**Cordless robotic pool cleaner: product brief**

**Who and why**
Owners of private pools want the floor and walls clean without a hose, a pump connection or a mains cable in the water. They drop the robot in, fetch it later and empty it at the poolside.

**Goals**
- Cleans the floor of a pool of up to 150 m² on one charge, and climbs the walls
- Runs for 2 hours at a depth of up to 2 m
- Moves 10,000 litres of water an hour and keeps back particles of 0.2 mm and larger
- Holds 3 litres of debris, or 1 kg of wet leaves
- Stops by itself out of the water

**Limits**
- At most 500 mm long, 480 mm wide and 250 mm high, all projections included
- At most 10 kg dry
- Lifted out by a handle while still holding water: 130 N, with the jerks of careless lifting

**Use and care**
- Chlorinated water, full sun, 0 to 40 °C
- IP68 at 2 m
- The owner empties it, and changes outside parts that wear, without tools

**Must fit**
- Our present charger: 16 V, 3.5 A, with a 5.5 x 2.1 mm barrel plug

**Business**
- 30,000 a year
- A middle-priced product: cost matters, but a leak or an early return costs more than a better part
- We are a plastics moulder with a hand assembly line. Our largest press closes with 800 tonnes.
- We don't machine metal. Such parts are bought in, so keep them few and small.
- Assemblers work with power drivers; every extra kind of screw slows them down.

---

**What the water asks for**

Two hours at 2 m sets the battery and the sealing. A lithium iron phosphate pack of 12.8 V and 7.5 Ah holds 96 Wh, so the robot may draw 96 / 2 = 48 W. I plan for 46 W: 30 W for the pump and 16 W for travel, scrubbing and electronics.

The outside pressure at 2 m is 20 kPa. The hardest structural load comes at the end of a run, when the robot is lifted by its handle with 130 N, and I take three times that for a jerk.

**One dry box, with the dirt round it**

Everything electrical goes into one sealed module in the middle: pack, boards, two drive motors and the pump motor. Only three turning shafts leave it. A motor at each wheel would need four drive shafts and four seals where two do.

The debris container straddles the module like a saddle, with one bin behind each roller, and lifts out upward. A tray in the belly would be simpler, but the owner would have to turn over a wet robot of 8.7 kg to empty it. A single bin beside the module would push the motors off centre, and one roller's dirt would need a duct round the module. The two bins hold about 3.3 litres: each is some 230 x 65 x 119 mm, less its inlet.

**From one motor to two wheels and a roller**

Each side has a 12 V gearmotor giving 0.2 N m at 220 rpm, midway between the axles. Its 19-tooth gear turns an idler toward each end, then a cluster gear of 28 and 12 teeth, then a 60-tooth ring gear inside the wheel. The reduction is 28/19 x 60/12 = 7.4, which gives 30 rpm, or 13.7 m/min on 146 mm tyres.

The idler earns its place. Without it, motor gear and cluster gear would have to span 95 mm at the same ratio, with 38 and 57 teeth. The larger would be 118 mm across its tips and reach down to 14 mm above the floor, which is the inside face of the belly.

After losses a side gives about 1.2 N m, or 1.2 / 0.073 = 16 N at the tyres. Water drag at this speed is about 0.5 x 1,000 x 0.42 x 0.2 x 0.23² = 2.2 N for the whole robot. Most of the torque is therefore left for the rollers, and grip limits the pull, not the motors. At a peak of 2.4 N m the ring gear carries 2.4 / 0.06 = 40 N, which stresses a 9.6 mm wide pinion tooth to about 40 / (9.6 x 2 x 0.3) = 7 MPa. Acetal, which bears some 20 MPa even in fatigue, takes that easily.

**Scrubbing without a third drive**

A separate roller motor would bring another shaft through the wall. Instead a 12-tooth pinion runs in the wheel's ring gear and turns the roller at five times the wheel's speed. The finger tips move at 39 m/min against 13.7 m/min of travel, so they scrub and do not merely roll.

Each roller is driven at one end only. The robot steers by running its sides at different speeds, so the other end must idle. That end has a sprung plunger, which enters its socket by 5.3 mm and can be pushed back by 6.5 mm to free the roller.

**Lifting 10,000 litres an hour**

This is much water at little pressure; I allow 5 kPa. A four-bladed propeller suits that and sends the water straight out of the top. At 2,800 rpm its 45 mm pitch advances 2.1 m/s, and the flow needs 1.3 m/s through the blades. The water takes 0.00278 x 5,000 = 14 W; the motor gives 0.08 x 293 = 23 W at the shaft.

About 6.5 W stays in the motor as heat. A 2 mm aluminium plate spreads it over some 4,800 mm² of the 3 mm wet deck, for a rise of 6.5 x 0.003 / (0.3 x 0.0048) = 14 K.

Water enters through two openings of 174 x 13 mm, lifts silicone flaps and leaves its dirt under 180 micron mesh. The flaps shut when the pump stops. Meshed drains under the bins open when the robot is lifted.

**Keeping the module dry**

Tub and cover are glass-filled PBT, joined over a 3 mm O-ring in a 2.3 mm groove, which squeezes it by 23%. Water pressure pushes the joint shut. The tub's 83 mm wide floor sees about 0.5 x 0.02 x 83² / 3² = 8 MPa.

Each shaft has a greased twin-lip seal. The charging socket is a sealed one, under a silicone cap. All leads stay inside and end in keyed plugs, with a spare turn in those to the cover so that it can be lifted and unplugged. An optical sensor in the wet deck tells the controller when the robot is out of the water.

**Floating almost, and the right way up**

To climb, the robot must weigh almost nothing in water; it is trimmed to about 0.5 N, to be confirmed in a tank. Two foam floats, 49 mm high, sit above the rollers and two stainless plates, 2 mm thick, lie low in the base. With floats of 40 mm and plates of 3 mm it would weigh about 3 N, more than the jet can hold on a wall. Each float lifts about 2.8 N and each plate pulls about 1.5 N, some 85 mm apart in height, which helps to keep the robot upright. On a wall the same couple works to lift the tail, and must still be worked out against the jet.

So light a robot has little grip, and drag grows with the square of the speed. The controller therefore drives at four fifths of full speed on the floor and at half speed on the walls.

**The handle**

A 28 x 2 mm extruded tube joins two moulded arms. With 130 N in mid-span it sees 130 x 238 / 4 / 992 = 8 MPa, or 23 MPa in the jerk; ASA yields at about 45. Each arm stands with two bosses in sockets of the top shell. If all 130 N pulls on one arm, 169 mm behind its front edge, the rear screw at 32.5 mm takes at most 130 x 169 / 32.5 = 680 N, or 2.0 kN in the jerk. I estimate that its 19.5 mm of thread holds 2.8 kN. This is why the handle has 4.8 x 22 screws of its own. The socket's 2.5 mm floor is too thin, though: round the screw's 9.1 mm head it sees 2,030 / (3.14 x 9.1 x 2.5) = 28 MPa of shear, and ASA yields in shear at about 26. It must grow to 4 mm, which still leaves 18 mm of thread, or 2.6 kN.

**What the moulder makes**

At 30,000 a year nearly everything is injection moulded:
- Most outside parts are ASA, for the sun. The base's outline of 350 x 390 mm, less the openings at the intakes and rollers, needs about 0.118 m² x 50 MPa = 5.9 MN, or 600 tonnes. The slide for each gear case bears on 0.045 m² of side wall; with 20° wedges the two add 2 x 0.045 x 50 x 0.36 = 1.6 MN, which makes 770 tonnes.
- The lid is polycarbonate, which is tough, but the strain of its snap hooks beside their windows isn't worked out yet.
- Tyres are moulded over their wheels.
- Roller cores and handle bar are extruded, and the sponge gaskets are die-cut.

The metal parts made to drawing are few: ballast plates, heat spreader, drive shafts and plunger springs. One 3.5 x 13 screw does 58 joints.

**Assembly and service**

The module is built and air-tested first. Ballast, intakes and module go into the base, then gears and side covers, then rollers, floats and the top shell with its handle, then wheels. The container comes last.

The owner turns the lock ring by 45° to lift the container out. Wheel lockers are meant to pull off by hand, with about 60 N.

**Check against the brief**

- Size: met, 440 x 423 x 226 mm.
- Mass: met, 8.7 kg, or about 8.9 kg with the larger pack.
- Run time: not met once the pack has aged. A new, warm pack gives 96 / 46 = 2.1 h at full draw, which leaves only 4% for cold and ageing. With a fifth lost to age, two hours need 92 / 0.8 = 115 Wh, so the pack must grow to at least 9 Ah, plus what a test at 0 °C shows; that adds some 180 g and a fifth to its length, more than the chassis bosses leave, so tub and chassis must change too.
- 150 m²: to be tested. At four fifths of full speed, which the light trim asks for, the rollers sweep 0.8 x 13.7 x 120 x 0.226 = 297 m², or 2 passes, but the route decides.
- Walls: to be tested. The jet presses with only about 3.4 N, which at a friction of 0.5 holds 1.7 N. At half speed the robot asks for 0.5 N of weight and 0.6 N of drag, or 1.1 N; at 3 N of weight and full speed it would ask for 5.2 N and slip. On the floor, at four fifths, 1.4 N of drag meets 0.5 x 3.9 = 2 N of grip. A pack of 9 Ah will add up to 1.8 N, which must then come off the ballast plates; they pull 3 N together. The tank must show that it climbs, stays upright, grips the floor and, with only 50 g to spare, never floats.
- Flow: to be tested. It needs a pump efficiency of 59%.
- Particles: to be tested. The 180 micron mesh is fine enough, but the side filters have no gasket and only lean on their guides.
- Debris: met, 3.3 litres. For 1 kg, wet leaves must pack to 1 / 3.3 = 0.3 kg a litre, which is to be tested. Pieces thicker than about 11 mm do not pass under the intake's lip and stay in the pool; I have still to ask whether that will do.
- Handle: not met in the jerk until the sockets' floors are thicker, then to be tested. The bar and the arms' screws hold by calculation; the glued spigots, the top shell and its four screws to the base have still to be pulled.
- IP68, heat, sun and chlorine: to be tested, above all the life of the shaft seals and of the polycarbonate lid and lock ring.
- Stop out of water: provided by the sensor; to be tested.
- Care without tools: met for the container; to be tested for wheels and rollers. Wet fingers must pull a locker off by a rim 6 mm high, and push back a plunger whose collar shows by only 0.8 mm. Failing that, a roller also comes free once the wheel and pinion at one end are off. The pack is sealed in, and changing it means opening the O-ring joint.
- Charger: met, with a matching socket for 5 A and a step-down stage from 16 V to the pack's 14.6 V.
- Press: met by estimate only, with roughly 770 tonnes against 800; so little is to spare that a filling simulation must confirm it. Metal parts and screws: met, with four kinds of metal part made to drawing; beside the main screw there are three other kinds, for handle, motors and shafts.
- Cost: not costed.

The wheels and wet gears run on plain bearings in gritty water. That saves seals, and wear will show in the play.

I have not yet put the larger pack, with its tub and chassis, or the thicker socket floors into the model below. That holds up its release.

design.py (build123d, millimetres) builds the pieces and their assembly, and ends with product, the parts list, where each made piece names the folder of its shop programs. Its other words: bodies: what moves as one, the first standing still; joins: how the copies of a body hold; joints: a tree, each at 0 in the pose drawn; stops: copies that meet at the end of a range; couples: gears, screws, belts and cables; rolls: how it runs on the floor; springs: their two ends; cables: drawn only; order: each copy with the way it comes from, and how far; show: about six seconds of the product at work; along: threaded on before the wire is fixed; limbs: a latch, tab or flap that bends as part of its piece; yearly: how many are made in a year; spec: the ratings, loads, sizes and flows of such a product; drives: what moves each axis; tools: tool points with their payload. Part 1 of 3:

FILE: design.py
"""Cordless robotic pool cleaner: four driven wheels, two finned rollers, a propeller pump and a lift-out debris container.

x runs along the axles (+x is the robot's left), the nose points to -y. Pieces that turn about an axle are built along
their own z, which is measured from the robot's centre plane; housings are built about the middle of the floor.
"""

import math
from functools import cache

from build123d import *


# Mouldings and fastenings
WALL, THIN_WALL, SHELL_WALL, RIB, DRAFT, LEAST_DRAFT = 3, 2.5, 3.5, 1.8, 1, 0.6
SEAM, RUN = 0.5, 0.2  # gap between covers; play a side in a wet bearing
SCREW_D, SCREW_L, SCREW_HEAD_D, SCREW_HEAD_H = 3.5, 13, 6.6, 2.9
BOSS_D, PILOT_D, PILOT_DEPTH, CLEAR_D = 7.4, 2.85, 12.5, 4.2
REGISTER_H, REGISTER_WALL, REGISTER_PLAY, REGISTER_SLOT = 3, 2, 0.05, 0.8  # collars that locate a piece on two screw bosses
SPONGE_T, GASKET_SQUEEZE = 5, 1.5  # the container's flat gaskets: soft EPDM sponge, 10 kPa at this squeeze

# Running gear
AXLE_Y, AXLE_Z = 143, 73
TYRE_R, TYRE_X, TYRE_ROUND = 73, (182, 205), 2
TREADS, TREAD_W, TREAD_DEPTH = 28, 2, 1
DISC_R, RIM_R, RIM_X, DISC_LINE_R, WHEEL_FLANGE = 67, 65.8, 183, 59, 2
WHEEL_HUB_X, WHEEL_RIB_X, WHEEL_RIBS, TYRE_KEY_W, TYRE_KEY_X = 178.4, 197, 6, 2.4, 189
SLEEVE_D, SLEEVE_LIP_D, SLEEVE_LIP_X, SLEEVE_END_X = 30, 22, 195, 205.4
LOCKER_D, LOCKER_TOP_X, LOCKER_EDGE = 60, 211.5, 3.5
LOCKER_LEG_X, LOCKER_LEG_W, LOCKER_LEG_T, LOCKER_BARB, LOCKER_RAMP = 190, 9, 1.6, 0.6, 0.5  # pulls off with about 60 N

# Gear train of one side: 220 rpm x 19/28 x 12/60 = 29.9 rpm, 13.7 m/min
MODULE, PRESSURE_ANGLE, BACKLASH, PINION_SHIFT = 2, 20, 0.3, 0.35
RING_ADDENDUM, RING_DEDENDUM, RING_THIN = 1.05, 1.15, 0.2  # contact ratio 1.55, and 1.2 with all the play of posts and sleeves taken up
MOTOR_TEETH, IDLER_TEETH, CLUSTER_TEETH, PINION_TEETH, RING_TEETH = 19, 24, 28, 12, 60
IDLER_Y = MODULE * (MOTOR_TEETH + IDLER_TEETH) / 2
CLUSTER_Y = IDLER_Y + MODULE * (IDLER_TEETH + CLUSTER_TEETH) / 2
PINION_ORBIT = MODULE * (RING_TEETH - PINION_TEETH) / 2
GEAR_X, GEAR_HUB_X, PINION_X, GEAR_RIM = (163, 172), (153.4, 174.6), (187, 196.6), 2
POST_D, POST_BORE, GEAR_HUB_D, MOTOR_HUB_D, MOTOR_HOLE_D = 14, 9, 19.4, 14, 15.2

# Rollers
ROLLER_DROP = 42  # degrees below the wheel's axle, on the ring gear
ROLLER_Y = AXLE_Y + PINION_ORBIT * math.cos(math.radians(ROLLER_DROP))
ROLLER_Z = AXLE_Z - PINION_ORBIT * math.sin(math.radians(ROLLER_DROP))
ROLLER_R, ROLLER_X, CORE_X, CORE_R, CORE_BORE_R = 41.3, 113, 110, 15, 12.5  # the fingers wipe the floor, 0.8 deep with the bearings' play
MAT_T, MAT_SPAN, CORE_RIB_SPAN, CORE_RIB_T, ROLLER_GAP_AT = 2.5, 85, 21, 2, 45
FIN_ROWS, FIN_STEP, FIN_T, FINGERS, SLIT_W, SLIT_R = 5, 30, (2.4, 1.6), 18, 3.4, 23
ROLLER_CAP_D, ROLLER_PLUG_L, SOCKET_X, SOCKET_AF, STUB_X, SPINDLE_D = 38, 14, 114, 8, 119.3, 14
PLUNGER_D, PLUNGER_STEM_D, PLUNGER_SEAT_X, PLUNGER_TRAVEL = 13.4, 7, 88, 6.5
SPRING_D, SPRING_WIRE, SPRING_COILS, SPRING_FREE = 11, 0.9, 7, 32
PLUNGER_COLLAR_X = SOCKET_X - RUN - WALL
SPRING_FITTED = PLUNGER_COLLAR_X - PLUNGER_SEAT_X

# Base and side covers
BELLY_Z, BASE_X, BASE_END_Y, BASE_TAPER, BASE_ROUND = 11, 175, 195, 2, 31
SEAM_LINE = [(120, 81.5), (150, 84), (180, 97)]  # x, z of the joint between base and top shell, whose edge clears the rollers' fingers
BAY_X, BAY_Y, NOTCH_X, NOTCH_Y = 120, 134, 93, 106.5
ROOF_Z, ROOF_Y, ROOF_EAR_X, ROOF_EAR_Y = 86, (147, 190), 95, 138.5
SIDE_WALL_X, SIDE_WALL_TOP = 148, [(0, 148), (110, 140), (165, 115), (188, 88), (189, 70)]
SHELL_SCREW, SHELL_BOSS_Z, LOW_BOSS_Z = (103, 143.5), 102, 25
MODULE_SCREW, BALLAST_SCREW, INTAKE_SCREW = (140, 24), (70, 82), (104, 122)
FLOOR_RIBS_X, FLOOR_RIB_Y = (35, 105), (48, 103)
COVER_SCREWS = [(112, 120), (156, 108), (135, 28)]  # y, z, behind the wheels
COVER_X = 178
COVER_ARCH = [(0, 171.5), (60, 169), (108, 158.5)]
COVER_SHOULDER = [(113, 153), (145, 140), (172, 120), (188, 94), (192.5, 62)]
BALLAST_SIZE, BALLAST_ROUND, BALLAST_HOLE_D = (240, 46, 2), 4, 5  # with the floats, trims the robot to about 0.5 N in water
FLOAT_SIZE, FLOAT_Y, FLOAT_PEG_X, FLOAT_PEG = (176, 36, 49), 167, 50, (7, 24)

# Intake: throat, flared lip and the slotted wall behind the roller
THROAT_TOP_Z, LIP_Y, INLET_X, INLET_Y = 32, 142, 87, (111.5, 124.5)
THROAT_GASKET_LAND, THROAT_BEAD_OUT = 5, 2  # the gasket's width, and where on it the container's bead lies
PANEL_Y, PANEL_X, PANEL_TOP_Z, PANEL_SLOTS, PANEL_SLOT_Z, PANEL_SLOT_W = 132.6, 118, 85, 17, 58, 3

# Top shell. Each ring lists x, y, z from the middle of the nose round the left side to the middle of the tail.
SHELL_RINGS = [
    [(0, -198, 60), (65, -198, 60), (125, -197, 60), (168, -195, 60), (177, -194, 60), (176.5, -180, 60), (177, -120, 60), (177, -60, 60), (177, 0, 60),
     (177, 60, 60), (177, 120, 60), (176.5, 180, 60), (177, 194, 60), (168, 195, 60), (125, 197, 60), (65, 198, 60), (0, 198, 60)],
    [(0, -196, 98), (65, -196, 98), (125, -195, 98), (164, -193, 98), (176, -191, 98), (175.5, -174, 104), (176, -120, 118), (176, -60, 124), (176, 0, 125),
     (176, 60, 124), (176, 120, 118), (175.5, 174, 104), (176, 192, 92), (165, 193, 92), (125, 195, 96), (65, 196, 98), (0, 196, 98)],
    [(0, -194, 128), (65, -194, 128), (120, -192, 126), (150, -186, 126), (166, -176, 128), (173, -158, 141), (175, -120, 162), (175, -60, 174), (175, 0, 177),
     (175, 60, 174), (175, 120, 163), (175, 162, 140), (175, 188, 114), (159, 191, 115), (123, 193, 121), (65, 194, 127), (0, 194, 128)],
    [(0, -192, 154), (62, -192, 154), (115, -190, 152), (143, -182, 151), (158, -169, 153), (164, -151, 162), (166, -117, 175), (167, -60, 185), (168, 0, 187),
     (168, 60, 184), (169, 118, 171), (169, 157, 149), (169, 185, 124), (153, 189, 127), (119, 191, 138), (63, 192, 148), (0, 192, 151)],
    [(0, -190, 172), (60, -190, 171), (110, -188, 169), (140, -180, 170), (155, -165, 174), (161, -146, 180), (162, -112, 187), (161, -57, 193), (159, 0, 194),
     (157, 58, 189), (153, 114, 176), (152, 147, 161), (150, 168, 148), (136, 173, 150), (108, 175, 154), (58, 176, 158), (0, 176, 160)],
    [(0, -177, 174), (56, -177, 173), (102, -176, 171), (129, -169, 172), (142, -155, 176), (147, -136, 182), (148, -105, 188), (144, -53, 193), (139, 0, 194),
     (135, 54, 190), (129, 106, 180), (124, 137, 169), (121, 151, 164), (112, 153, 165), (92, 153, 167), (50, 153, 169), (0, 153, 170)],
    [(0, -160, 176), (50, -160, 175), (92, -159, 173), (114, -153, 174), (126, -141, 178), (130, -124, 183), (131, -96, 189), (127, -48, 194), (122, 0, 195),
     (118, 49, 192), (112, 96, 184), (107, 122, 176), (104, 134, 172), (97, 136, 173), (80, 136, 174), (44, 136, 176), (0, 136, 177)],
]
SHELL_ARCH = [(0, 172.5), (62, 170), (114, 158.5)]  # y, z of the skirt's edge over the side cover
SHELL_VENT = [(120, 162), (153, 146), (176, 126), (185, 104)]  # and over the wheel
DECK_Z, DECK_GAP, WELL_D, LID_GAP = 156, 4.2, 9, 0.8

# Rail and handle arm. Each row: y, inner x, outer x, crest's inner x, crest's outer x, underside z, widest z, crest z.
ARM_ROWS = [(-150, 143, 155, 147, 152, 158, 163, 172), (-115, 145, 162, 150, 157, 163, 168, 189), (-70, 141, 167, 151, 160, 168, 173, 202),
            (-20, 137, 170, 149, 159, 171, 176, 212), (40, 133, 170, 143, 153, 171, 176, 221), (90, 131, 158, 136, 147, 188, 193, 225),
            (135, 125, 144, 128, 140, 195, 204, 227), (166, 120, 137, 122, 136, 196, 211, 227), (183, 120, 137, 121, 136, 197, 211.5, 226),
            (190.5, 120, 136, 121, 135, 205, 211.5, 218), (191.5, 121, 135, 122, 134, 210, 211.5, 213)]
ARM_SEAM = [(7, 240), (7.5, 213.5), (43, 192)]  # y, z
RAIL_END_Y, ARM_RIBS_Y = 50, (80, 120)
AIR_HOLE, AIR_HOLE_D = (149.5, 12), 3.5  # lets the air out of the shell, under each arm
ARM_SCREWS = [(150, 22, 193, 214.5), (149, 40, 189, 216.5)]  # x, y, foot of the boss and end of its hole
ARM_SCREW_D, ARM_SCREW_L, ARM_BOSS_D, ARM_PILOT_D, ARM_CLEAR_D = 4.8, 22, 9.6, 3.9, 5.2
BAR_Y, BAR_Z, BAR_D, BAR_WALL, BAR_X, SPIGOT_L, EYE_D = 176.5, 211.5, 28, 2, 119, 14, 21
CAP_D, CAP_X, CAP_TOP_X = 23, 134, 137.5

# Lid: a dome, curved both ways, inside an outline that runs from the nose round the left side
LID_TOP_Z, LID_APEX_Y, LID_ALONG_R, LID_ACROSS_R = 201, -14, 465, 1200
LID_EDGE = [(0, -181), (55, -181), (100, -180), (128, -173), (143, -155), (147, -132), (147, -100), (142, -50), (137, 0), (132, 50), (128, 98),
            (121, 134), (119, 148), (118, 152), (110, 152), (60, 152), (0, 152)]
SKIRT_Z, SKIRT_T, SKIRT_PLAY, HOOK_Z, BUCKLE_Z, HOOK_WINDOW_Z, HOOK_BARB = 156.5, 2.1, 0.8, 143, 135, (147.5, 154), 1.8  # the barbs still hold with the lid at either end of its play
HOOKS = [(-55, -1, 22), (55, -1, 22), (0, 1, 44)]  # x, end and width of the two hooks and the buckle
VENT_X, VENT_Y, VENT_W, VENT_L, INDEX_R, SKIRT_VENT_W = 4.5, 58, 2.4, 11, 2.2, 4  # slots that let the air out of the dome
RIM_GASKET_IN = (1.5, 8)  # from the container's rim to the gasket's edges
TAB_X, TAB_W, TAB_R, TAB_WALL, TAB_GAP, TAB_BEAD = 69.5, 29, 47.5, 2, 0.5, (1.5, 0.6)

# Lock ring and its bayonet
RING_Z, RING_R, RING_SKIRT_R, RING_BORE_R, RING_FLARE_R = (203, 216.5), 45.3, 42, 27, 34
RING_RIBS, RING_RIB_D, RING_SLOT_SPAN, RING_SLOT_R, RING_TURN = 15, 4.2, 42, 36.2, 45
LUG_SPAN, LUG_T, LUG_R, LUG_AT, LUG_Z, STOP_SPAN, LUG_RAMP = 30, 4, 40.3, 45, 205.6, 3, (7, 1.5)
POST_R, POST_SPAN, POST_Z, FUNNEL_LIP_Z = (32.3, 35.3), 45, 212.9, 215  # the lid's posts carry the funnel, whose lip keeps the ring on

# Debris container and filters
BIN_OUTLINE = [(112, 131, 14), (126, 60, 40)]  # x, y and radius of the rim's corners
BIN_TOP_Z, TUNNEL_Y, TUNNEL_Z, CHIMNEY_Z = 160, 58, 107, 72
BIN_BEAD_Z, BIN_BEAD_H, GATE_PAD = THROAT_TOP_Z + SPONGE_T - GASKET_SQUEEZE, 2, (5.4, 95.5)  # the pad's diameter and y
BIN_FLOOR_Z = BIN_BEAD_Z + BIN_BEAD_H
FLAP_T, FLAP_SEAT, FLAP_OPEN, STUD_Y, STUDS_X, STUD_D, STUD_BARB_D, STUD_BOSS_D = 1.5, 1.6, 60, 105.5, (-70, 0, 70), 3.2, 4.4, 9.5
DRAIN_STUD_Y, DRAIN_OPEN, DRAIN_PANES, DRAIN_BAR, DRAIN_LAP = 85.5, 15, 8, 3, 3  # a flap under each bin lets the water out when the robot is lifted
DRAIN_Y = tuple(DRAIN_STUD_Y + STUD_Y - y for y in INLET_Y[::-1])
FILTER_T, FILTER_BAR, MESH_T, SIDE_FILTER_Y, SIDE_FILTER_X, SIDE_PANES = 3, 7, 0.5, 55, 121.5, 4
FILTER_HOLE, FILTER_PANE, MESH_LAP = (232, 104, 24), (4, 104, 63, 123), 4
GUIDE_L, GUIDE_T, SILL_H, KEEL_H, FILTER_BEAD = 4, 2.4, 6, 13, 2.5  # guides, sill and keel back each side filter all round against the suction
SIDE_FILTER_H = BIN_TOP_Z - TUNNEL_Z - WALL - 2 * RUN
MAIN_MESH_PLAN = (-FILTER_PANE[1] - MESH_LAP, FILTER_PANE[1] + MESH_LAP, FILTER_PANE[2] - MESH_LAP, FILTER_PANE[3] + MESH_LAP, 9)  # x, x, y, y and corner radius
SIDE_MESH_PLAN = (5 - SIDE_FILTER_X, SIDE_FILTER_X - 5, 2 - SIDE_FILTER_H / 2, SIDE_FILTER_H / 2 - 2, 3)
DRAIN_MESH_PLAN = (-INLET_X - DRAIN_LAP, INLET_X + DRAIN_LAP, DRAIN_Y[0] - DRAIN_LAP, DRAIN_Y[1] + DRAIN_LAP, 3)

# Sealed drive module
TUB_X, TUB_Y, TUB_ROUND, TUB_Z = 121, 41.5, 10, 15.5
FLANGE_X, FLANGE_Y, FLANGE_Z, TUB_RIM_Z, FOOT_T = 134, 55, 93, 98.3, 3.5
CORD_D, GROOVE_W, GROOVE_DEPTH, GROOVE_OUT = 3, 4, 2.3, 1.3
FLANGE_SCREWS_X, FLANGE_SCREW_Y = (-120, -72, -24, 24, 72, 120), 50.5
BEARING_D, BEARING_W, DRIVE_SEAL_D, PUMP_SEAL_D, SEAL_W = 21, 5, 24, 22, 7  # 6801 bearing; 12 x 24 x 7 and 8 x 22 x 7 seals
BEARING_X, DRIVE_SEAL_X, BEARING_FIT, BEARING_GLUE = 121, 126.5, 0.01, 0.2  # m5 on the shaft; bonded in the tub, where the epoxy takes up the motor's offset
SHAFT_D, SHAFT_X, SHAFT_NOSE_D, SHAFT_NOSE_X, SHAFT_FLAT, SHAFT_BORE_L, GRUB_X, GRUB_D = 12, (106, 147), 8, 135.5, 3, 11, 111, 3
MOTOR_X, MOTOR_D, GEARBOX_L, CAN_D, MOTOR_L, MOTOR_PCD, MOTOR_PILOT_D, MOTOR_TAP_L = 100, 28, 27, 27.7, 38, 22, 16, 5
MOTOR_SHAFT_D, MOTOR_SHAFT_L, MOTOR_FLAT, MOTOR_FLAT_L = 6, 16, 2.5, 12
PACK_SIZE, PACK_PLAY, PAD_X, PAD_PLAN, PAD_T, PAD_SQUEEZE = (190, 70, 34), 0.4, 70, (-10, 10, -30, 30, 3), 4, 1.3
PACK_Z = TUB_Z + WALL + PAD_T - PAD_SQUEEZE
CHASSIS_Z, CHASSIS_SIZE, CHASSIS_SCREW, UPRIGHT_Y = PACK_Z + PACK_SIZE[2], (226, 66), (106, 27), 18
BOARD_T, BOARD_Z, BOARD_SIZE, BOARD_ROUND, BOARD_SCREW = 1.6, 90, (136, 62), 3, (62, 25)
BOARD_PLUGS = {"pack": (-14, -24), "charge": (50, -23), "left": (58, 0), "right": (-58, 0), "pump": (32, 23), "button": (-36, 24), "sensor": (-34, -24)}
KEY_BOARD_X, KEY_BOARD_Y, KEY_BOARD_Z, KEY_SCREW, KEY_H, KEY_PLUG_X = (48.5, 78), 17, 172, (54, 12), 5.1, 59.5
KEY_GAP, KEY_STEM_D = 0.5, 7
COLLAR_D, CAP_GRIP = (14.2, 18), 0.6  # button and port cap are each stretched over a collar; the button's bears its skin, so that the water can't press the switch

# Tower, pump and outlet
TOWER_STRAIGHT, TOWER_R, PUMP_DECK_Z, HORN_X, HORN_Z = 46, 42.5, 152, 43, 187.5
PUMP_D, PUMP_L, PUMP_FACE_Z, PUMP_SCREW_X, PUMP_PILOT_D, PUMP_SHAFT_D, PUMP_NOSE_D = 42, 44, 147, 29, 22, 8, 6
SPREADER_SIZE, SPREADER_ROUND, PILOT_RING_D = (78, 74, 2), 6, 26
IMPELLER_Z, IMPELLER_R, IMPELLER_HUB_D, BLADES, BLADE_SPAN, BLADE_PITCH, BLADE_T = (174, 187), 27, 13, 4, 68, 45, 2
HEAD_Z, HEAD_R, HEAD_FLANGE_R, HEAD_SCREW, SHROUD_R = (174, 192), 45, 50.5, (59, 27), 28
TOP_GASKET_R, GASKET_LIP_R, GASKET_LIP_T, GASKET_LIP_PRESS, GASKET_STRETCH = (45.4, 50.4), 55, 2, 0.9, 1.2
OUTLET_R, OUTLET_TOP_Z, VANES, VANE_T, VANE_H, VANE_SWEEP, DISH_Z = 31, 208.1, 20, 1.2, 3, 42, 198.5
GRILLE_HUB_R = 8
JACK_D, JACK_FLANGE_D, JACK_COLLAR_H, JACK_CORD_D, JACK_GROOVE = 8, 13.5, 8, 1.5, (12, 1.15)
SENSOR_AT, SENSOR_D = (-29, -25), 10

SIGNS = (1, -1)


def four(x, y):
    return [(sx * x, sy * y) for sx in SIGNS for sy in SIGNS]


def lean(height, draft=DRAFT):
    return abs(height) * math.tan(math.radians(draft))


def polar(r, angle, z=0):
    return Vector(r * math.cos(math.radians(angle)), r * math.sin(math.radians(angle)), z)


def pin(d, z0, z1, at=(0, 0), draft=DRAFT):
    """A round boss or core pin, d across at z0, that narrows toward z1 (widens, if draft is negative)."""
    plane = Plane((*at, z0), z_dir=(0, 0, math.copysign(1, z1 - z0)))
    if not draft:
        return Solid.make_cylinder(d / 2, abs(z1 - z0), plane)
    return Solid.make_cone(d / 2, d / 2 - lean(z1 - z0, draft), abs(z1 - z0), plane)


def pilot(mouth, end, at=(0, 0), d=PILOT_D):
    """The cored hole for a tapping screw."""
    return pin(d, mouth + math.copysign(0.5, mouth - end), end, at, LEAST_DRAFT)


def outline(corners, z=0):
    """A flat face through corners (x, y) or (x, y, radius)."""
    face = Face(Wire.make_polygon([(*c[:2], z) for c in corners]))
    for c in corners:
        if len(c) > 2 and c[2] > 0:
            face = face.fillet_2d(c[2], [face.vertices().sort_by_distance((*c[:2], z))[0]])
    return face


def rectangle(x0, x1, y0, y1, r=0, z=0):
    (x0, x1), (y0, y1) = sorted((x0, x1)), sorted((y0, y1))
    return outline([(x0, y0, r), (x1, y0, r), (x1, y1, r), (x0, y1, r)], z)


def drafted(face, z0, z1, draft=DRAFT):
    """The face at z0, drawn to z1 and narrowing on the way."""
    face = face.moved(Pos(0, 0, z0 - face.center().Z))
    face = face if face.normal_at().Z * (z1 - z0) > 0 else -face
    return Solid.extrude_taper(face, (0, 0, z1 - z0), draft) if draft else Solid.extrude(face, (0, 0, z1 - z0))


def block(x0, x1, y0, y1, z0, z1, r=0, draft=DRAFT):
    return drafted(rectangle(x0, x1, y0, y1, r), z0, z1, draft)


def oval(r, z0, z1, draft=DRAFT):
    """The tower's plan: two half rounds of radius r."""
    with BuildSketch() as plan:
        SlotCenterToCenter(2 * TOWER_STRAIGHT, 2 * r)
    return drafted(plan.face(), z0, z1, draft)


def registers(spot, z):
    """Two collars under the face at z, which take the ends of two opposite screw bosses: a round one, and one that is lengthened along x."""
    def plan(at, d, slot):
        with BuildSketch() as sketch:
            with Locations(at):
                SlotOverall(d + slot, d) if slot else Circle(d / 2)
        return sketch.face()

    bore, mouth = BOSS_D + 2 * REGISTER_PLAY, z - REGISTER_H
    return [drafted(plan(at, bore + 2 * REGISTER_WALL, slot), z, mouth) - [drafted(plan(at, bore, slot), z, mouth - 1, -DRAFT), drafted(plan(at, bore + 1.1, slot), mouth, mouth + 1, 30)]
            for at, slot in zip(four(*spot)[::3], (0, REGISTER_SLOT))]


def turned(corners, start=0, span=360):
    """A profile of (r, z) or (r, z, radius), turned about z."""
    return Solid.revolve(Plane.XZ * outline(corners), span, Axis.Z).rotate(Axis.Z, start)


def sector(r0, r1, z0, z1, start=0, span=360):
    return turned([(r0, z0), (r1, z0), (r1, z1), (r0, z1)], start, span)


def along_x(corners, x0, x1):
    return Solid.extrude(Plane.YZ.offset(x0) * outline(corners), (x1 - x0, 0, 0))


def along_y(corners, y0, y1):
    return Solid.extrude(Plane.XZ.offset(-y0) * outline(corners), (0, y1 - y0, 0))


def mirrored(half):
    """Corners on one side of the middle, then the same on the other side."""
    return [*half, *[(-p[0], *p[1:]) for p in half[::-1] if p[0]]]


def both_ends(shape):
    return [shape, shape.rotate(Axis.Z, 180)]


def cut(*shapes):
    add(list(shapes), mode=Mode.SUBTRACT)


def d_section(d, flat):
    """A round with one flat, which faces +x and lies flat from the axis."""
    half = math.sqrt(d * d / 4 - flat * flat)
    return Face(Wire([Edge.make_three_point_arc((flat, half), (-d / 2, 0), (flat, -half)), Edge.make_line((flat, -half), (flat, half))]))


def hexagon(across_flats):
    return outline([tuple(polar(across_flats / math.sqrt(3), 60 * k))[:2] for k in range(6)])


def neighbours(points):
    return zip([points[-1], *points], points, [*points[1:], points[0]])


def heading(a, b, c):
    return ((b - a).normalized() + (c - b).normalized()).normalized()


def grown(points, by):
    """A flat anticlockwise ring of points, moved outward."""
    return [b + heading(a, b, c).cross(Vector(0, 0, by)) / heading(a, b, c).dot((c - b).normalized()) for a, b, c in neighbours(points)]


def spans(points, closed):
    """The Bezier points of each span of the cubic B-spline that these points control. It never overshoots them; an open one starts and ends on them."""
    points = [points[-1], *points, *points[:2]] if closed else [points[0] * 2 - points[1], *points, points[-1] * 2 - points[-2]]
    return [[(a + b * 4 + c) / 6, (b * 2 + c) / 3, (b + c * 2) / 3, (b + c * 4 + d) / 6] for a, b, c, d in zip(points, points[1:], points[2:], points[3:])]


def patches(rings):
    """The 4 x 4 Bezier points of each patch, strip by strip round the rings."""
    return [[[list(row) for row in zip(*patch)] for patch in zip(*[spans(list(column), False) for column in zip(*strip)])]
            for strip in zip(*[spans(ring, True) for ring in rings])]


def smooth_body(rings):
    """The smooth solid that these rings of points control; the first and the last ring are flat."""
    faces = [Face.make_bezier_surface(patch) for strip in patches(rings) for patch in strip]
    ends = [Face(Wire([Edge.make_bezier(*span) for span in spans(ring, True)])) for ring in (rings[0], rings[-1])]
    return Solid(Shell(faces + ends)).fix()


def inset(rings, wall):
    """The rings that control a skin which lies wall inside that of the given ones."""
    def corners(net):
        strips = patches(net)
        return [[strip[i][0] for strip in strips] for i in range(len(net) - 1)] + [[strip[-1][3] for strip in strips]]

    on = corners(rings)
    aim = [[row[0] - (row[1] - row[0]).cross(up[0] - down[0]).normalized() * wall for row, down, up in zip(ring, below, above)]
           for below, ring, above in zip([on[0], *on], on, [*on[1:], on[-1]])]
    for _ in range(4):
        rings = [[p + goal - row[0] for p, goal, row in zip(*lists)] for lists in zip(rings, aim, corners(rings))]
    return rings


@cache
def hull(wall=0):
    """The top shell's skin as one solid, or the room that lies wall inside it."""
    rings = inset([[Vector(p) for p in mirrored(ring)] for ring in SHELL_RINGS], wall)
    rings[0] = [Vector(p.X, p.Y, SHELL_RINGS[0][0][2] - wall) for p in rings[0]]
    return smooth_body([*rings, [Vector(p.X / 2, p.Y / 2, LID_TOP_Z - wall) for p in rings[-1]]])


@cache
def rail(wall=0):
    """The left rail and the handle arm that continues it, or the channel inside them, which is open below."""
    rings = []
    for y, inner, outer, crest_in, crest_out, low, wide, top in ARM_ROWS[:-2] if wall else ARM_ROWS:
        flare, low = (-0.4, low - 5 * wall) if wall else (0.06 * (wide - low), low)
        shoulder = wide + 0.7 * (top - wide)
        corners = [(inner + flare, low), (inner + flare + 5, low), (outer - flare - 5, low), (outer - flare, low), (outer, wide),
                   (outer + 0.7 * (crest_out - outer), shoulder), (crest_out, top), ((crest_in + crest_out) / 2, top + 0.3), (crest_in, top),
                   (inner + 0.7 * (crest_in - inner), shoulder), (inner, wide)]
        rings.append([Vector(p.X, y, p.Y) for p in grown([Vector(*c) for c in corners], -wall)])
    return smooth_body(rings)


@cache
def dome(down=0):
    """All that lies under the lid's outer face, or under a face so much lower."""
    reach, sweep = 200, 60
    top, axis = LID_TOP_Z - down, Axis((0, LID_APEX_Y, LID_TOP_Z - LID_ALONG_R), (1, 0, 0))
    edge = top - reach ** 2 / (2 * LID_ACROSS_R)
    with BuildPart() as body:
        with BuildSketch(Plane.XZ.offset(-LID_APEX_Y)):
            with BuildLine():
                Bezier((-reach, edge), (0, 2 * top - edge), (reach, edge))
                Polyline((reach, edge), (reach, top - 100), (-reach, top - 100), (-reach, edge))
            make_face()
        revolve(axis=axis, revolution_arc=sweep)
    return body.solid().rotate(axis, -sweep / 2)


def lid_prism(out, z0, z1=235):
    """The lid's outline, grown by out at the lid's level and drafted to widen upward."""
    rings = [grown([Vector(x, y, z) for x, y in mirrored(LID_EDGE)], out + (z - DECK_Z - 10) * lean(1)) for z in (z0, z1)]
    return smooth_body(rings)


def bin_corners(out):
    """The corners of the container's rim, grown by out."""
    (x0, y0, r0), (x1, y1, r1) = BIN_OUTLINE
    corners = [(x1, -y1, r1), (x1, y1, r1), (x0, y0, r0), (-x0, y0, r0), (-x1, y1, r1), (-x1, -y1, r1), (-x0, -y0, r0), (x0, -y0, r0)]
    return [(p.X, p.Y, c[2] + out) for p, c in zip(grown([Vector(*c[:2]) for c in corners], out), corners)]


def bin_plan(out=0):
    return outline(bin_corners(out))


def rim_wall(out, thickness, foot):
    """A wall that hangs from the lid all round the container's rim; at its foot its inner face lies out beyond the rim."""
    return (drafted(bin_plan(out + thickness + lean(LID_TOP_Z - foot, LEAST_DRAFT)), LID_TOP_Z, BUCKLE_Z, LEAST_DRAFT)
            - drafted(bin_plan(out + lean(foot - BUCKLE_Z, LEAST_DRAFT)), BUCKLE_Z, LID_TOP_Z, LEAST_DRAFT))


def tab_plan(side, out=0):
    """Button and port cap: round at the outer end, hollowed round the lock ring at the inner."""
    with BuildSketch() as plan:
        with Locations((side * TAB_X / 2, 0)):
            SlotCenterToCenter(TAB_X, TAB_W + 2 * out)
        Circle(TAB_R - out, mode=Mode.SUBTRACT)
    return plan.face()


def teeth_outline(teeth, z, shift, tip, root, thin):
    """Involute teeth at height z, one of them on +x; tip and root in modules; thin comes off every face."""
    pitch_r, alpha = MODULE * teeth / 2, math.radians(PRESSURE_ANGLE)
    base_r, tip_r, root_r = pitch_r * math.cos(alpha), pitch_r + MODULE * (shift + tip) - thin, pitch_r + MODULE * (shift - root) - thin
    width = MODULE * (math.pi / 2 + 2 * shift * math.tan(alpha)) - 2 * thin / math.cos(alpha)

    def point(r, side, at):
        roll = math.acos(min(base_r / r, 1))
        return polar(r, at + side * math.degrees(width / (2 * pitch_r) + math.tan(alpha) - alpha - math.tan(roll) + roll), z)

    edges, step, foot_r = [], 360 / teeth, max(base_r, root_r)
    for k in range(teeth):
        up, down = ([point(r, side, k * step) for r in (foot_r, (2 * foot_r + tip_r) / 3, tip_r)] for side in (-1, 1))
        gap = [down[0], point(root_r, 1, k * step), point(root_r, -1, (k + 1) * step), point(foot_r, -1, (k + 1) * step)]
        edges += [Edge.make_three_point_arc(*up), Edge.make_line(up[2], down[2]), Edge.make_three_point_arc(*down[::-1]),
                  *[Edge.make_line(a, b) for a, b in zip(gap, gap[1:]) if a != b]]
    return Wire(edges)


def toothed(teeth, z0, z1, shift=0, tip=1, root=1.25, thin=BACKLASH / 4):
    """A gear's teeth, drafted from z0 toward z1."""
    return Solid.make_loft([teeth_outline(teeth, z0, shift, tip, root, thin), teeth_outline(teeth, z1, shift, tip, root, thin + lean(z1 - z0, LEAST_DRAFT))], ruled=True)


# Body

def base_section(x, end_y, inside=0, top=160):
    """The base across x: a flat belly that rounds up into both ends."""
    y = end_y - inside
    half = [(y - lean(SEAM_LINE[0][1] - BELLY_Z), BELLY_Z + inside, BASE_ROUND - inside), (y + lean(top - SEAM_LINE[0][1]), top)]
    return (Plane.YZ.offset(x) * outline(mirrored(half))).outer_wire()


def base_skin(inside=0, top=160):
    stations = [(-BASE_X, BASE_END_Y - BASE_TAPER), (-BAY_X + 5, BASE_END_Y), (BAY_X - 5, BASE_END_Y), (BASE_X, BASE_END_Y - BASE_TAPER)]
    return Solid.make_loft([base_section(x, y, inside, top) for x, y in stations], ruled=True)


def between_walls(out):
    """What lies between the base's side walls, or out further; the walls lean outward."""
    return along_y(mirrored([(SIDE_WALL_X + out, 0), (SIDE_WALL_X + out + lean(170, LEAST_DRAFT), 170)]), -220, 220)


def gear_case(to_x=BASE_X + 5):
    """The room outside the left wall, drafted for its slide."""
    near, far = WALL + 0.3, WALL + 0.3 - lean(to_x - SIDE_WALL_X)
    room = Solid.make_loft([base_section(x, BASE_END_Y - 1.2, inside, 165) for x, inside in ((SIDE_WALL_X, near), (to_x, far))], ruled=True)
    return room - between_walls(WALL)


def bay(out=0):
    """The rear roller's bay, open below and behind."""
    return along_y(mirrored([(BAY_X + out + lean(BELLY_Z), 0), (BAY_X + out - lean(ROOF_Z - BELLY_Z), ROOF_Z + out)]), BAY_Y, 220)


def above_seam(gap=0):
    return along_y(mirrored([*[(x, z - gap) for x, z in SEAM_LINE], (SEAM_LINE[-1][0], 250)]), -220, 220)


def spindle_d(x):
    """The roller pinion's spindle, which is drafted toward its socket."""
    return SPINDLE_D - 2 * lean(PINION_X[0] - x, LEAST_DRAFT)


def base_posts():
    """Posts and bosses on the left wall, and the holes in them; drawn along z, as the gears are, and returned along x."""
    root = SIDE_WALL_X + WALL - 0.5
    posts, holes = [pin(GEAR_HUB_D + 1, root, GEAR_HUB_X[0] - 0.3, (0, AXLE_Z))], [pin(MOTOR_HOLE_D, root - 4, root + 4, (0, AXLE_Z), 0)]
    for s in SIGNS:
        for y, end in ((IDLER_Y, BASE_X - 0.2), (CLUSTER_Y, PINION_X[1] - 1)):
            posts += [pin(POST_D, root, end, (s * y, AXLE_Z), LEAST_DRAFT), pin(GEAR_HUB_D, root, GEAR_HUB_X[0] - 0.3, (s * y, AXLE_Z))]
            holes.append(pin(POST_BORE, end + 1, root + 1.5, (s * y, AXLE_Z), LEAST_DRAFT))
        for y, z in COVER_SCREWS:
            posts.append(pin(BOSS_D, BASE_X, root, (s * y, z), -LEAST_DRAFT))
            holes.append(pilot(BASE_X, root + 1, (s * y, z)))
        holes.append(pin(spindle_d(root + 4) + 2 * RUN, root + 4, BAY_X - 3, (s * ROLLER_Y, ROLLER_Z), LEAST_DRAFT))
    return [Plane.YZ * p for p in posts], [Plane.YZ * h for h in holes]


def screw_boss(at, root, tip):
    """A boss and its pilot hole, which is cored down to the wall."""
    return pin(BOSS_D, tip, root, at, -DRAFT), pilot(tip, root, at)


def make_base():
    seam_z, floor = SEAM_LINE[0][1] - SEAM, BELLY_Z + WALL
    pod = along_x([(BAY_Y, 0), (BASE_END_Y - 2, 0), (BASE_END_Y - 2, seam_z - 1), (ROOF_Y[1] + 0.2, seam_z - 1), (ROOF_Y[1], ROOF_Z + WALL), (ROOF_EAR_Y, ROOF_Z + WALL)], -130, 130)
    pod = pod & bay(WALL).moved(Pos(0, -5, 0)) & base_skin(1)
    posts, holes = base_posts()
    bosses = [screw_boss(at, floor - 1, LOW_BOSS_Z) for spot in (MODULE_SCREW, BALLAST_SCREW, INTAKE_SCREW) for at in four(*spot)]
    bosses += [screw_boss(at, ROOF_Z + WALL - 1, SHELL_BOSS_Z) for at in four(*SHELL_SCREW)]
    with BuildPart() as base:
        add(base_skin())
        cut(above_seam(SEAM))
        add(along_x(mirrored([*SIDE_WALL_TOP, (SIDE_WALL_TOP[-1][0], 60)]), -160, 160) & between_walls(WALL))
        cut(base_skin(WALL, 165) & between_walls(0), *both_ends(gear_case()))
        add(both_ends(pod))  # pod walls and the roof over each roller
        add([block(x, math.copysign(SIDE_WALL_X + WALL, x), y - 1.6, y + 1.6, floor - 1, SHELL_BOSS_Z - 2, 0, LEAST_DRAFT) for x, y in four(*SHELL_SCREW)])  # take the handle's pull to the walls
        cut(*both_ends(bay()), *both_ends(block(-NOTCH_X, NOTCH_X, NOTCH_Y, BAY_Y + 1, floor + 1, BELLY_Z - 1, 0, 0)))
        cut(*both_ends(block(-ROOF_EAR_X, ROOF_EAR_X, BAY_Y - 10, ROOF_Y[0], ROOF_Z + 5, ROOF_Z - 1, 3, 0)))
        add([p for post in posts for p in both_ends(post)] + [boss for boss, _ in bosses])
        add([block(x - RIB / 2 - 0.1, x + RIB / 2 + 0.1, s * FLOOR_RIB_Y[0], s * FLOOR_RIB_Y[1], floor - 1, LOW_BOSS_Z) for rib_x in FLOOR_RIBS_X for x, s in four(rib_x, 1)])
        add([pin(FLOAT_PEG[0], ROOF_Z + 1, ROOF_Z + WALL + FLOAT_PEG[1], at, LEAST_DRAFT) for at in four(FLOAT_PEG_X, FLOAT_Y)])
        cut(*[pin(FLOAT_PEG[0] - 3.2, ROOF_Z + 30, ROOF_Z + WALL, at, LEAST_DRAFT) for at in four(FLOAT_PEG_X, FLOAT_Y)])
        cut(*[h for hole in holes for h in both_ends(hole)], *[hole for _, hole in bosses])
    return base.part


def cover_plan():
    """The side cover's outline: arched, with a step down to the vent over each wheel."""
    end_y, low = BASE_END_Y - BASE_TAPER - lean(SEAM_LINE[0][1] - BELLY_Z - BASE_ROUND), BELLY_Z + BASE_ROUND
    with BuildSketch() as plan:
        with BuildLine():
            Spline(COVER_ARCH, tangents=[(1, 0), (1, -0.33)])
            Line(COVER_ARCH[-1], COVER_SHOULDER[0])
            Spline(COVER_SHOULDER)
            Line(COVER_SHOULDER[-1], (end_y, low))
            RadiusArc((end_y, low), (end_y - BASE_ROUND, BELLY_Z), BASE_ROUND)
            Line((end_y - BASE_ROUND, BELLY_Z), (0, BELLY_Z))
            mirror(about=Plane.YZ)
        make_face()
    return plan.face()


def make_side_cover():
    root_r = MODULE * (CLUSTER_TEETH / 2 - 1.25) - RUN
    with BuildPart() as cover:
        add(drafted(cover_plan(), BASE_X, COVER_X, 0))
        add([block(-100, 100, z - RIB / 2, z + RIB / 2, BASE_X + 1, BASE_X - 6) for z in (25, 128)])  # stiffening ribs
        add([block(y - RIB / 2, y + RIB / 2, 110, 158, BASE_X + 1, BASE_X - 6) for y in (-60, 0, 60)])
        for s in SIGNS:
            axle, roller = (s * AXLE_Y, AXLE_Z), (s * ROLLER_Y, ROLLER_Z)
            add(pin(SLEEVE_D, COVER_X, SLEEVE_END_X, axle, LEAST_DRAFT))
            cut(pin(SLEEVE_D - 2 * THIN_WALL, BASE_X - 1, SLEEVE_LIP_X, axle, LEAST_DRAFT), pin(SLEEVE_LIP_D, SLEEVE_LIP_X - 1, SLEEVE_END_X + 1, axle, -LEAST_DRAFT))
            add(pin(SPINDLE_D + 5, COVER_X, PINION_X[0] - 0.4, roller))  # outer bearing of the roller pinion
            cut(pin(SPINDLE_D + 2 * RUN, PINION_X[0], BASE_X - 1, roller, LEAST_DRAFT))
            add(pin(POST_BORE - 2 * RUN, BASE_X + 1, BASE_X - 5, (s * IDLER_Y, AXLE_Z), 2))  # pilot in the idler's post
            cut(pin(POST_BORE - 4, BASE_X - 6, BASE_X, (s * IDLER_Y, AXLE_Z), LEAST_DRAFT))
            cut(pin(MODULE * PINION_TEETH + 7, BASE_X - 1, COVER_X + 1, (s * CLUSTER_Y, AXLE_Z), 0))
            add(Pos(s * CLUSTER_Y, AXLE_Z) * sector(root_r - RIB, root_r, GEAR_X[1] + 2 * RUN, BASE_X + 1))  # thrust ring for the cluster gear's rim
            cut(*[pin(CLEAR_D, BASE_X - 1, COVER_X + 1, (s * y, z), 0) for y, z in COVER_SCREWS])
    return cover.part


def skirt_relief(to_x=200):
    """What is cut from the left side of the top shell's skirt, over the side cover and the wheels."""
    with BuildSketch(Plane.YZ.offset(SIDE_WALL_X + 8)) as edge:
        with BuildLine():
            Spline(SHELL_ARCH, tangents=[(1, 0), (1, -0.35)])
            Line(SHELL_ARCH[-1], SHELL_VENT[0])
            Spline(SHELL_VENT)
            Polyline(SHELL_VENT[-1], (SHELL_VENT[-1][0] + 2, 50), (0, 50))
            mirror(about=Plane.YZ)
        make_face()
    return Solid.extrude(edge.sketch.face(), (to_x - SIDE_WALL_X - 8, 0, 0))


def under_seam(up=0, reach=230):
    half = [*[(x, z + up) for x, z in SEAM_LINE], (reach, SEAM_LINE[-1][1] + up), (reach, 20)]
    return along_y(mirrored(half), -reach - 20, reach + 20)


def ahead_of_arm(back=0):
    """The part of the rail that belongs to the top shell, or what lies back inside its end."""
    (y0, z0), (y1, z1), (y2, z2) = ARM_SEAM
    corners = [(y0, z0), (y1, z1), (y2, z2), (RAIL_END_Y, z2), (RAIL_END_Y + 4, 150), (-170, 150), (-170, z0)]
    return along_x([(p.X, p.Y) for p in grown([Vector(*c) for c in corners[::-1]], -back)], 100, 200)


def with_mirror(shape):
    return [shape, shape.mirror(Plane.YZ)]


def shell_wells(out=0):
    """The wells that the top shell's screws stand in."""
    return [pin(WELL_D + 2 * out, SHELL_BOSS_Z + THIN_WALL - out, DECK_Z + 1 - out, at, -DRAFT) for at in four(*SHELL_SCREW)]


def arm_cups(out=0):
    """The sockets in the rails that take the handle arms' bosses."""
    return [pin(ARM_BOSS_D + 2 * RUN + 2 * out, z - out, 225, (s * x, y), -DRAFT) for x, y, z, _ in ARM_SCREWS for s in SIGNS]


def shell_room(wall):
    with BuildPart() as room:
        add(hull(wall))
        add(with_mirror(rail(wall) & ahead_of_arm(wall)))
        cut(lid_prism(LID_GAP + wall, DECK_Z - wall))
        cut(*shell_wells(wall * THIN_WALL / SHELL_WALL), *arm_cups(wall * THIN_WALL / SHELL_WALL))
    return room.part


def make_top_shell():
    with BuildPart() as shell:
        add(hull())
        add(with_mirror(rail() & ahead_of_arm()))
        cut(lid_prism(LID_GAP, DECK_Z))
        cut(shell_room(SHELL_WALL))
        cut(under_seam())
        cut(*with_mirror(skirt_relief()))
        cut(drafted(bin_plan(DECK_GAP), DECK_Z + 1, DECK_Z - SHELL_WALL - 1, 0), *shell_wells(), *arm_cups())
        cut(*[pin(CLEAR_D, SHELL_BOSS_Z - 1, SHELL_BOSS_Z + 4, at, 0) for at in four(*SHELL_SCREW)])
        cut(*[pin(ARM_CLEAR_D, z - 4, z + 1, (s * x, y), 0) for x, y, z, _ in ARM_SCREWS for s in SIGNS])
        cut(*[pin(AIR_HOLE_D, 200, 220, (s * AIR_HOLE[0], AIR_HOLE[1]), 0) for s in SIGNS])
    return shell.part


def on_bar(shape):
    return Plane.YZ * Pos(BAR_Y, BAR_Z) * shape


def behind_seam():
    (y0, z0), (y1, z1), (y2, z2) = ARM_SEAM
    return along_x([(y0 + 0.2, z0), (y1 + 0.2, z1 + 0.2), (y2, z2 + 0.2), (200, z2 + 0.2), (200, z0)], 100, 200)


def arm_channel(wall):
    """The arm's hollow, which ends at the eye and runs on under it."""
    r = EYE_D / 2 + wall * 0.65
    reach = along_x([(-20, 150), (BAR_Y + 1, 150), (BAR_Y, BAR_Z), (BAR_Y - r - 0.1, BAR_Z), (BAR_Y - r - 0.6, 240), (-20, 240)], 100, 200)
    return rail(wall) & (reach - on_bar(pin(2 * r + 0.3, 100, 200, draft=0)))


def eye_pocket(over=0):
    """Cores out the corner above the eye, behind the bar's end."""
    r0, r1, taper = BAR_D / 2 - BAR_WALL + 0.1 - over, BAR_D / 2 + 0.2 + over, lean(CAP_X - BAR_X, LEAST_DRAFT)
    return on_bar(turned([(r0, BAR_X - 1), (r1, BAR_X - 1), (r1 - taper, CAP_X - 1 + over), (r0 + taper, CAP_X - 1 + over)], 114 - 4 * over, 30 + 8 * over))


@cache
def make_left_handle_arm():
    bore = BAR_D - 2 * BAR_WALL - 0.04
    inner = [pin(ARM_BOSS_D, z, 224, (x, y), -LEAST_DRAFT) for x, y, z, _ in ARM_SCREWS]
    ribs = [along_x([(y - 0.6, 200), (y + 0.6, 200), (y + 1, 230), (y - 1, 230)], 110, 180) for y in ARM_RIBS_Y]
    with BuildPart() as arm:
        add(rail() & behind_seam())
        cut(arm_channel(WALL))
        add([feature & rail(WALL / 2) for feature in inner + ribs])
        add([on_bar(pin(BAR_D, BAR_X, BAR_X + 5, draft=0)), on_bar(pin(bore, BAR_X + 1, BAR_X - SPIGOT_L, draft=LEAST_DRAFT))])
        cut(on_bar(pin(EYE_D, CAP_X + 1, BAR_X - SPIGOT_L - 1, draft=LEAST_DRAFT)), on_bar(pin(CAP_D + 2 * RUN, CAP_X, CAP_X + 8, draft=-DRAFT)))
        cut(eye_pocket())
        cut(*[pilot(z, end, (x, y), ARM_PILOT_D) for x, y, z, end in ARM_SCREWS])
    return arm.part


def make_right_handle_arm():
    with BuildPart() as arm:
        add(mirror(make_left_handle_arm(), Plane.YZ, mode=Mode.PRIVATE))
    return arm.part


def make_handle_bar():
    with BuildPart() as bar:
        with BuildSketch():
            Circle(BAR_D / 2)
            Circle(BAR_D / 2 - BAR_WALL, mode=Mode.SUBTRACT)
        extrude(amount=BAR_X, both=True)
    return bar.part


def make_handle_cap():
    r, plug, depth = CAP_D / 2, EYE_D / 2 - 0.06, 8
    with BuildPart() as cap:
        add(turned([(0, CAP_TOP_X), (r - 3, CAP_TOP_X - 0.4), (r - 2.6, CAP_TOP_X), (r - 0.1, CAP_TOP_X, 1.2), (r, CAP_X), (plug, CAP_X), (plug - lean(depth, LEAST_DRAFT), CAP_X - depth + 0.5),
                    (plug - 0.6, CAP_X - depth), (plug - 1.6, CAP_X - depth), (plug - 1.8, CAP_X + 1), (0, CAP_X + 1)]))
    return cap.part

def throat(inside):
    """The intake funnel's outside, or what lies inside further in: upright at the belly's side, flared under the roller."""
    y0, y1, top = NOTCH_Y + 0.4 + inside, PANEL_Y + WALL - inside, THROAT_TOP_Z - inside
    low = BELLY_Z + 0.5 - inside
    side = along_x([(y0, low), (LIP_Y + WALL - 1.2 * inside, low), (LIP_Y + WALL - 1.2 * inside - 0.1, BELLY_Z + 3), (y1 + 0.2, top - 4, 6), (y1, top), (y0 + lean(top - low), top)], -100, 100)
    return side & along_y(mirrored([(NOTCH_X - 0.4 - inside, low - 1), (NOTCH_X - 0.8 - inside, top + 1)]), 100, 160)


def make_intake():
    foot, pitch = BELLY_Z + WALL + 0.3, 2 * PANEL_X / (PANEL_SLOTS + 1)
    taper = lean(PANEL_TOP_Z - foot, LEAST_DRAFT)
    wall = along_x([(PANEL_Y - 0.4, foot), (PANEL_Y + WALL + 0.1, foot), (PANEL_Y + WALL + 0.1 - taper, PANEL_TOP_Z), (PANEL_Y - 0.4 + taper, PANEL_TOP_Z)], -130, 130)
    with BuildPart() as intake:
        add(throat(0))
        add(wall & along_y(mirrored([(PANEL_X, foot), (PANEL_X - taper, PANEL_TOP_Z)]), 120, 150))
        for s in SIGNS:  # ears
            add(block(s * (NOTCH_X - 2), s * (INTAKE_SCREW[0] + 7), INTAKE_SCREW[1] - 7, PANEL_Y + 1, LOW_BOSS_Z, LOW_BOSS_Z + WALL, 0, 0))
            cut(pin(CLEAR_D, LOW_BOSS_Z - 1, LOW_BOSS_Z + 4, (s * INTAKE_SCREW[0], INTAKE_SCREW[1]), 0))
        cut(throat(THIN_WALL), block(-INLET_X, INLET_X, *INLET_Y, THROAT_TOP_Z + 1, THROAT_TOP_Z - 4, 3, 0))
        with Locations([((k - (PANEL_SLOTS - 1) / 2) * pitch, 0) for k in range(PANEL_SLOTS)]):  # drain slots
            cut(along_y(mirrored([(PANEL_SLOT_W / 2, PANEL_SLOT_Z), (PANEL_SLOT_W / 2 + 0.5, PANEL_TOP_Z + 1)]), PANEL_Y - 2, PANEL_Y + 5))
    return intake.part


def make_ballast():
    with BuildPart() as plate:
        with BuildSketch():
            RectangleRounded(*BALLAST_SIZE[:2], BALLAST_ROUND)
            with GridLocations(2 * BALLAST_SCREW[0], 0, 2, 1):
                Circle(BALLAST_HOLE_D / 2, mode=Mode.SUBTRACT)
        extrude(amount=BALLAST_SIZE[2])
    return plate.part


def make_float():
    w, d, h = FLOAT_SIZE
    with BuildPart() as foam:
        add(block(-w / 2, w / 2, -d / 2, d / 2, 0, h, 6, 1.5))
        fillet(foam.edges().group_by(Axis.Z)[-1], 3)
        cut(*[pin(FLOAT_PEG[0] + RUN, -1, FLOAT_PEG[1] + 2, (s * FLOAT_PEG_X, 0), LEAST_DRAFT) for s in SIGNS])
    return foam.part


# Wheels and gears

def tyre_key():
    return block(RIM_R - 1, DISC_R, -TYRE_KEY_W / 2, TYRE_KEY_W / 2, TYRE_X[1] - WHEEL_FLANGE, TYRE_KEY_X)


def make_wheel():
    face, web, hub = TYRE_X[1], TYRE_X[1] - THIN_WALL, SLEEVE_D / 2 + RUN
    root_r = MODULE * (RING_TEETH / 2 + PINION_SHIFT + RING_DEDENDUM) + RING_THIN
    with BuildPart() as wheel:
        add(turned([(0, face), (DISC_R - 0.6, face), (DISC_R, face - 0.6), (DISC_R, face - WHEEL_FLANGE), (RIM_R, face - WHEEL_FLANGE), (RIM_R - 0.25, RIM_X), (0, RIM_X)]))
        cut(toothed(RING_TEETH, RIM_X + 2, web, PINION_SHIFT, RING_DEDENDUM, RING_ADDENDUM, -RING_THIN), pin(2 * root_r + 0.6, RIM_X - 1, PINION_X[0] - 0.5))
        add(turned([(0, WHEEL_HUB_X), (hub + 2.2, WHEEL_HUB_X), (hub + 2.5, web + 1), (0, web + 1)]))
        add(turned([(PINION_ORBIT - 0.7, WHEEL_RIB_X), (PINION_ORBIT + 0.7, WHEEL_RIB_X), (PINION_ORBIT + 0.85, web + 1), (PINION_ORBIT - 0.85, web + 1)]))  # keeps the pinions in
        with PolarLocations(0, WHEEL_RIBS):
            add(block(hub + 1, PINION_ORBIT, -0.8, 0.8, web + 1, WHEEL_RIB_X + 0.5))
            add(tyre_key())
        cut(pin(2 * hub, WHEEL_HUB_X - 1, face + 1, draft=LEAST_DRAFT), sector(DISC_LINE_R - 0.3, DISC_LINE_R + 0.3, face - 0.25, face + 1))
    return wheel.part


def make_tyre():
    """Moulded over the wheel's rim and keys."""
    x0, x1 = TYRE_X
    middle, step = (x0 + x1) / 2, x1 - WHEEL_FLANGE
    with BuildPart() as tyre:
        add(turned([(RIM_R - 0.1, x0), (TYRE_R - 0.3, x0, TYRE_ROUND), (TYRE_R, middle), (TYRE_R - 0.3, x1, TYRE_ROUND), (DISC_R + 0.6, x1), (DISC_R, x1 - 0.6), (DISC_R, step),
                    (RIM_R, step), (RIM_R - 0.25, RIM_X)]))
        with PolarLocations(0, WHEEL_RIBS):
            cut(tyre_key())
        for start, z0, z1 in ((0, x0 - 1, middle - 0.5), (180 / TREADS, x1 + 1, middle + 0.5)):
            with PolarLocations(0, TREADS, start):
                cut(block(TYRE_R - TREAD_DEPTH - 0.2, TYRE_R + 1, -TREAD_W / 2 - 0.1, TREAD_W / 2 + 0.1, z0, z1))
    return tyre.part


def make_wheel_locker():
    r, leg, top = LOCKER_D / 2, SLEEVE_LIP_D / 2 - 0.1, LOCKER_TOP_X
    catch, root, barb = SLEEVE_LIP_X - 0.1, leg - LOCKER_LEG_T, leg + LOCKER_BARB + 0.1
    hook = turned([(root, SLEEVE_END_X), (root + 0.2, LOCKER_LEG_X), (leg - 0.3, LOCKER_LEG_X), (barb, catch - LOCKER_RAMP - 1), (barb, catch - LOCKER_RAMP), (leg, catch), (leg, SLEEVE_END_X)], -90, 180)
    guide = turned([(root, SLEEVE_END_X), (root + 0.15, catch + 1), (leg - 0.15, catch + 1), (leg, SLEEVE_END_X)], -90, 180)
    strip = block(1, r, -LOCKER_LEG_W / 2, LOCKER_LEG_W / 2, SLEEVE_END_X + 1, LOCKER_LEG_X - 1)
    with BuildPart() as locker:
        with BuildSketch(Plane.XZ):
            with BuildLine():
                ThreePointArc((0, top), (r / 2, top - 0.4), (r - 0.1, top - 1.6))
                Polyline((r - 0.1, top - 1.6), (r, SLEEVE_END_X), (r - THIN_WALL, SLEEVE_END_X), (r - THIN_WALL - 0.2, top - 4), (0, top - 2.5), (0, top))
            make_face()
            fillet(vertices().sort_by_distance((r, top))[0], LOCKER_EDGE)
        revolve(axis=Axis.Z)
        add(turned([(root, SLEEVE_END_X), (leg + 1.2, SLEEVE_END_X), (leg + 1.3, top - 2), (root - 0.1, top - 2)]))  # seats on the sleeve
        for at in (0, 180):  # legs
            add((hook & strip).rotate(Axis.Z, at))
            add((guide & strip).rotate(Axis.Z, at + 90))
    return locker.part


def spur_wheel(teeth, hub_d):
    """Teeth on a rim, with the web in the middle."""
    inner, middle = MODULE * (teeth / 2 - 1.25) - GEAR_RIM, sum(GEAR_X) / 2
    with BuildPart() as wheel:
        add(toothed(teeth, *GEAR_X))
        for face, s in zip(GEAR_X, (-1, 1)):
            cut(turned([(hub_d / 2 - 1, face + s), (inner, face + s), (inner - 0.15, middle + s * THIN_WALL / 2), (hub_d / 2 - 1, middle + s * THIN_WALL / 2)]))
    return wheel.part


def hub(d, z0, z1):
    """A hub that is drafted both ways from the gear's web."""
    middle = sum(GEAR_X) / 2
    return turned([(0, z0), (d / 2 - lean(middle - z0, LEAST_DRAFT), z0), (d / 2, middle), (d / 2 - lean(z1 - middle, LEAST_DRAFT), z1), (0, z1)])


def post_bore(end):
    return pin(POST_D + 2 * RUN, GEAR_HUB_X[0] - 1, end + 1, draft=LEAST_DRAFT)


def make_motor_gear():
    with BuildPart() as gear:
        add(spur_wheel(MOTOR_TEETH, MOTOR_HUB_D))
        add([hub(MOTOR_HUB_D + 0.3, SHAFT_NOSE_X + 0.5, GEAR_HUB_X[1]), hub(MOTOR_HOLE_D + 1.6, GEAR_HUB_X[0], GEAR_HUB_X[1])])
        cut(drafted(d_section(SHAFT_NOSE_D + 0.28, SHAFT_FLAT + 0.14), SHAFT_NOSE_X, SHAFT_X[1] + 1, LEAST_DRAFT), pin(MOTOR_HUB_D - 3.4, GEAR_HUB_X[1] + 1, SHAFT_X[1] + 0.5, draft=LEAST_DRAFT))
        cut(turned([(0, SHAFT_NOSE_X), (SHAFT_NOSE_D / 2 + 1, SHAFT_NOSE_X), (SHAFT_FLAT - 0.5, SHAFT_NOSE_X + 2.5), (0, SHAFT_NOSE_X + 2.5)]))
    return gear.part


def make_idler():
    with BuildPart() as gear:
        add(spur_wheel(IDLER_TEETH, GEAR_HUB_D))
        add(hub(GEAR_HUB_D, *GEAR_HUB_X))
        cut(post_bore(GEAR_HUB_X[1]))
    return gear.part


def pinion(z0, z1):
    """Teeth that have their full size where they enter the wheel's ring gear, which has all the backlash."""
    return toothed(PINION_TEETH, z0, z1, PINION_SHIFT, thin=-lean(PINION_X[0] - z0, LEAST_DRAFT))


def make_cluster_gear():
    middle = sum(GEAR_X) / 2
    with BuildPart() as gear:
        add(spur_wheel(CLUSTER_TEETH, GEAR_HUB_D))
        add([hub(GEAR_HUB_D, *GEAR_HUB_X), pinion(middle, PINION_X[1])])
        cut(pin(POST_D + 2 * RUN, GEAR_HUB_X[0] - 1, PINION_X[1] + 1, draft=LEAST_DRAFT))
    return gear.part


def make_roller_pinion():
    (x0, x1), floor = PINION_X, STUB_X + 1
    with BuildPart() as gear:
        add([pinion(x0, x1), pin(SPINDLE_D, x0, SOCKET_X, draft=LEAST_DRAFT)])
        cut(pin(POST_D + 1, x1 + 1, x0 + THIN_WALL), pin(SPINDLE_D - 4.4, x1, floor + 2, draft=LEAST_DRAFT))
        cut(drafted(hexagon(SOCKET_AF + 2 * RUN), SOCKET_X - 1, floor, LEAST_DRAFT))
    return gear.part
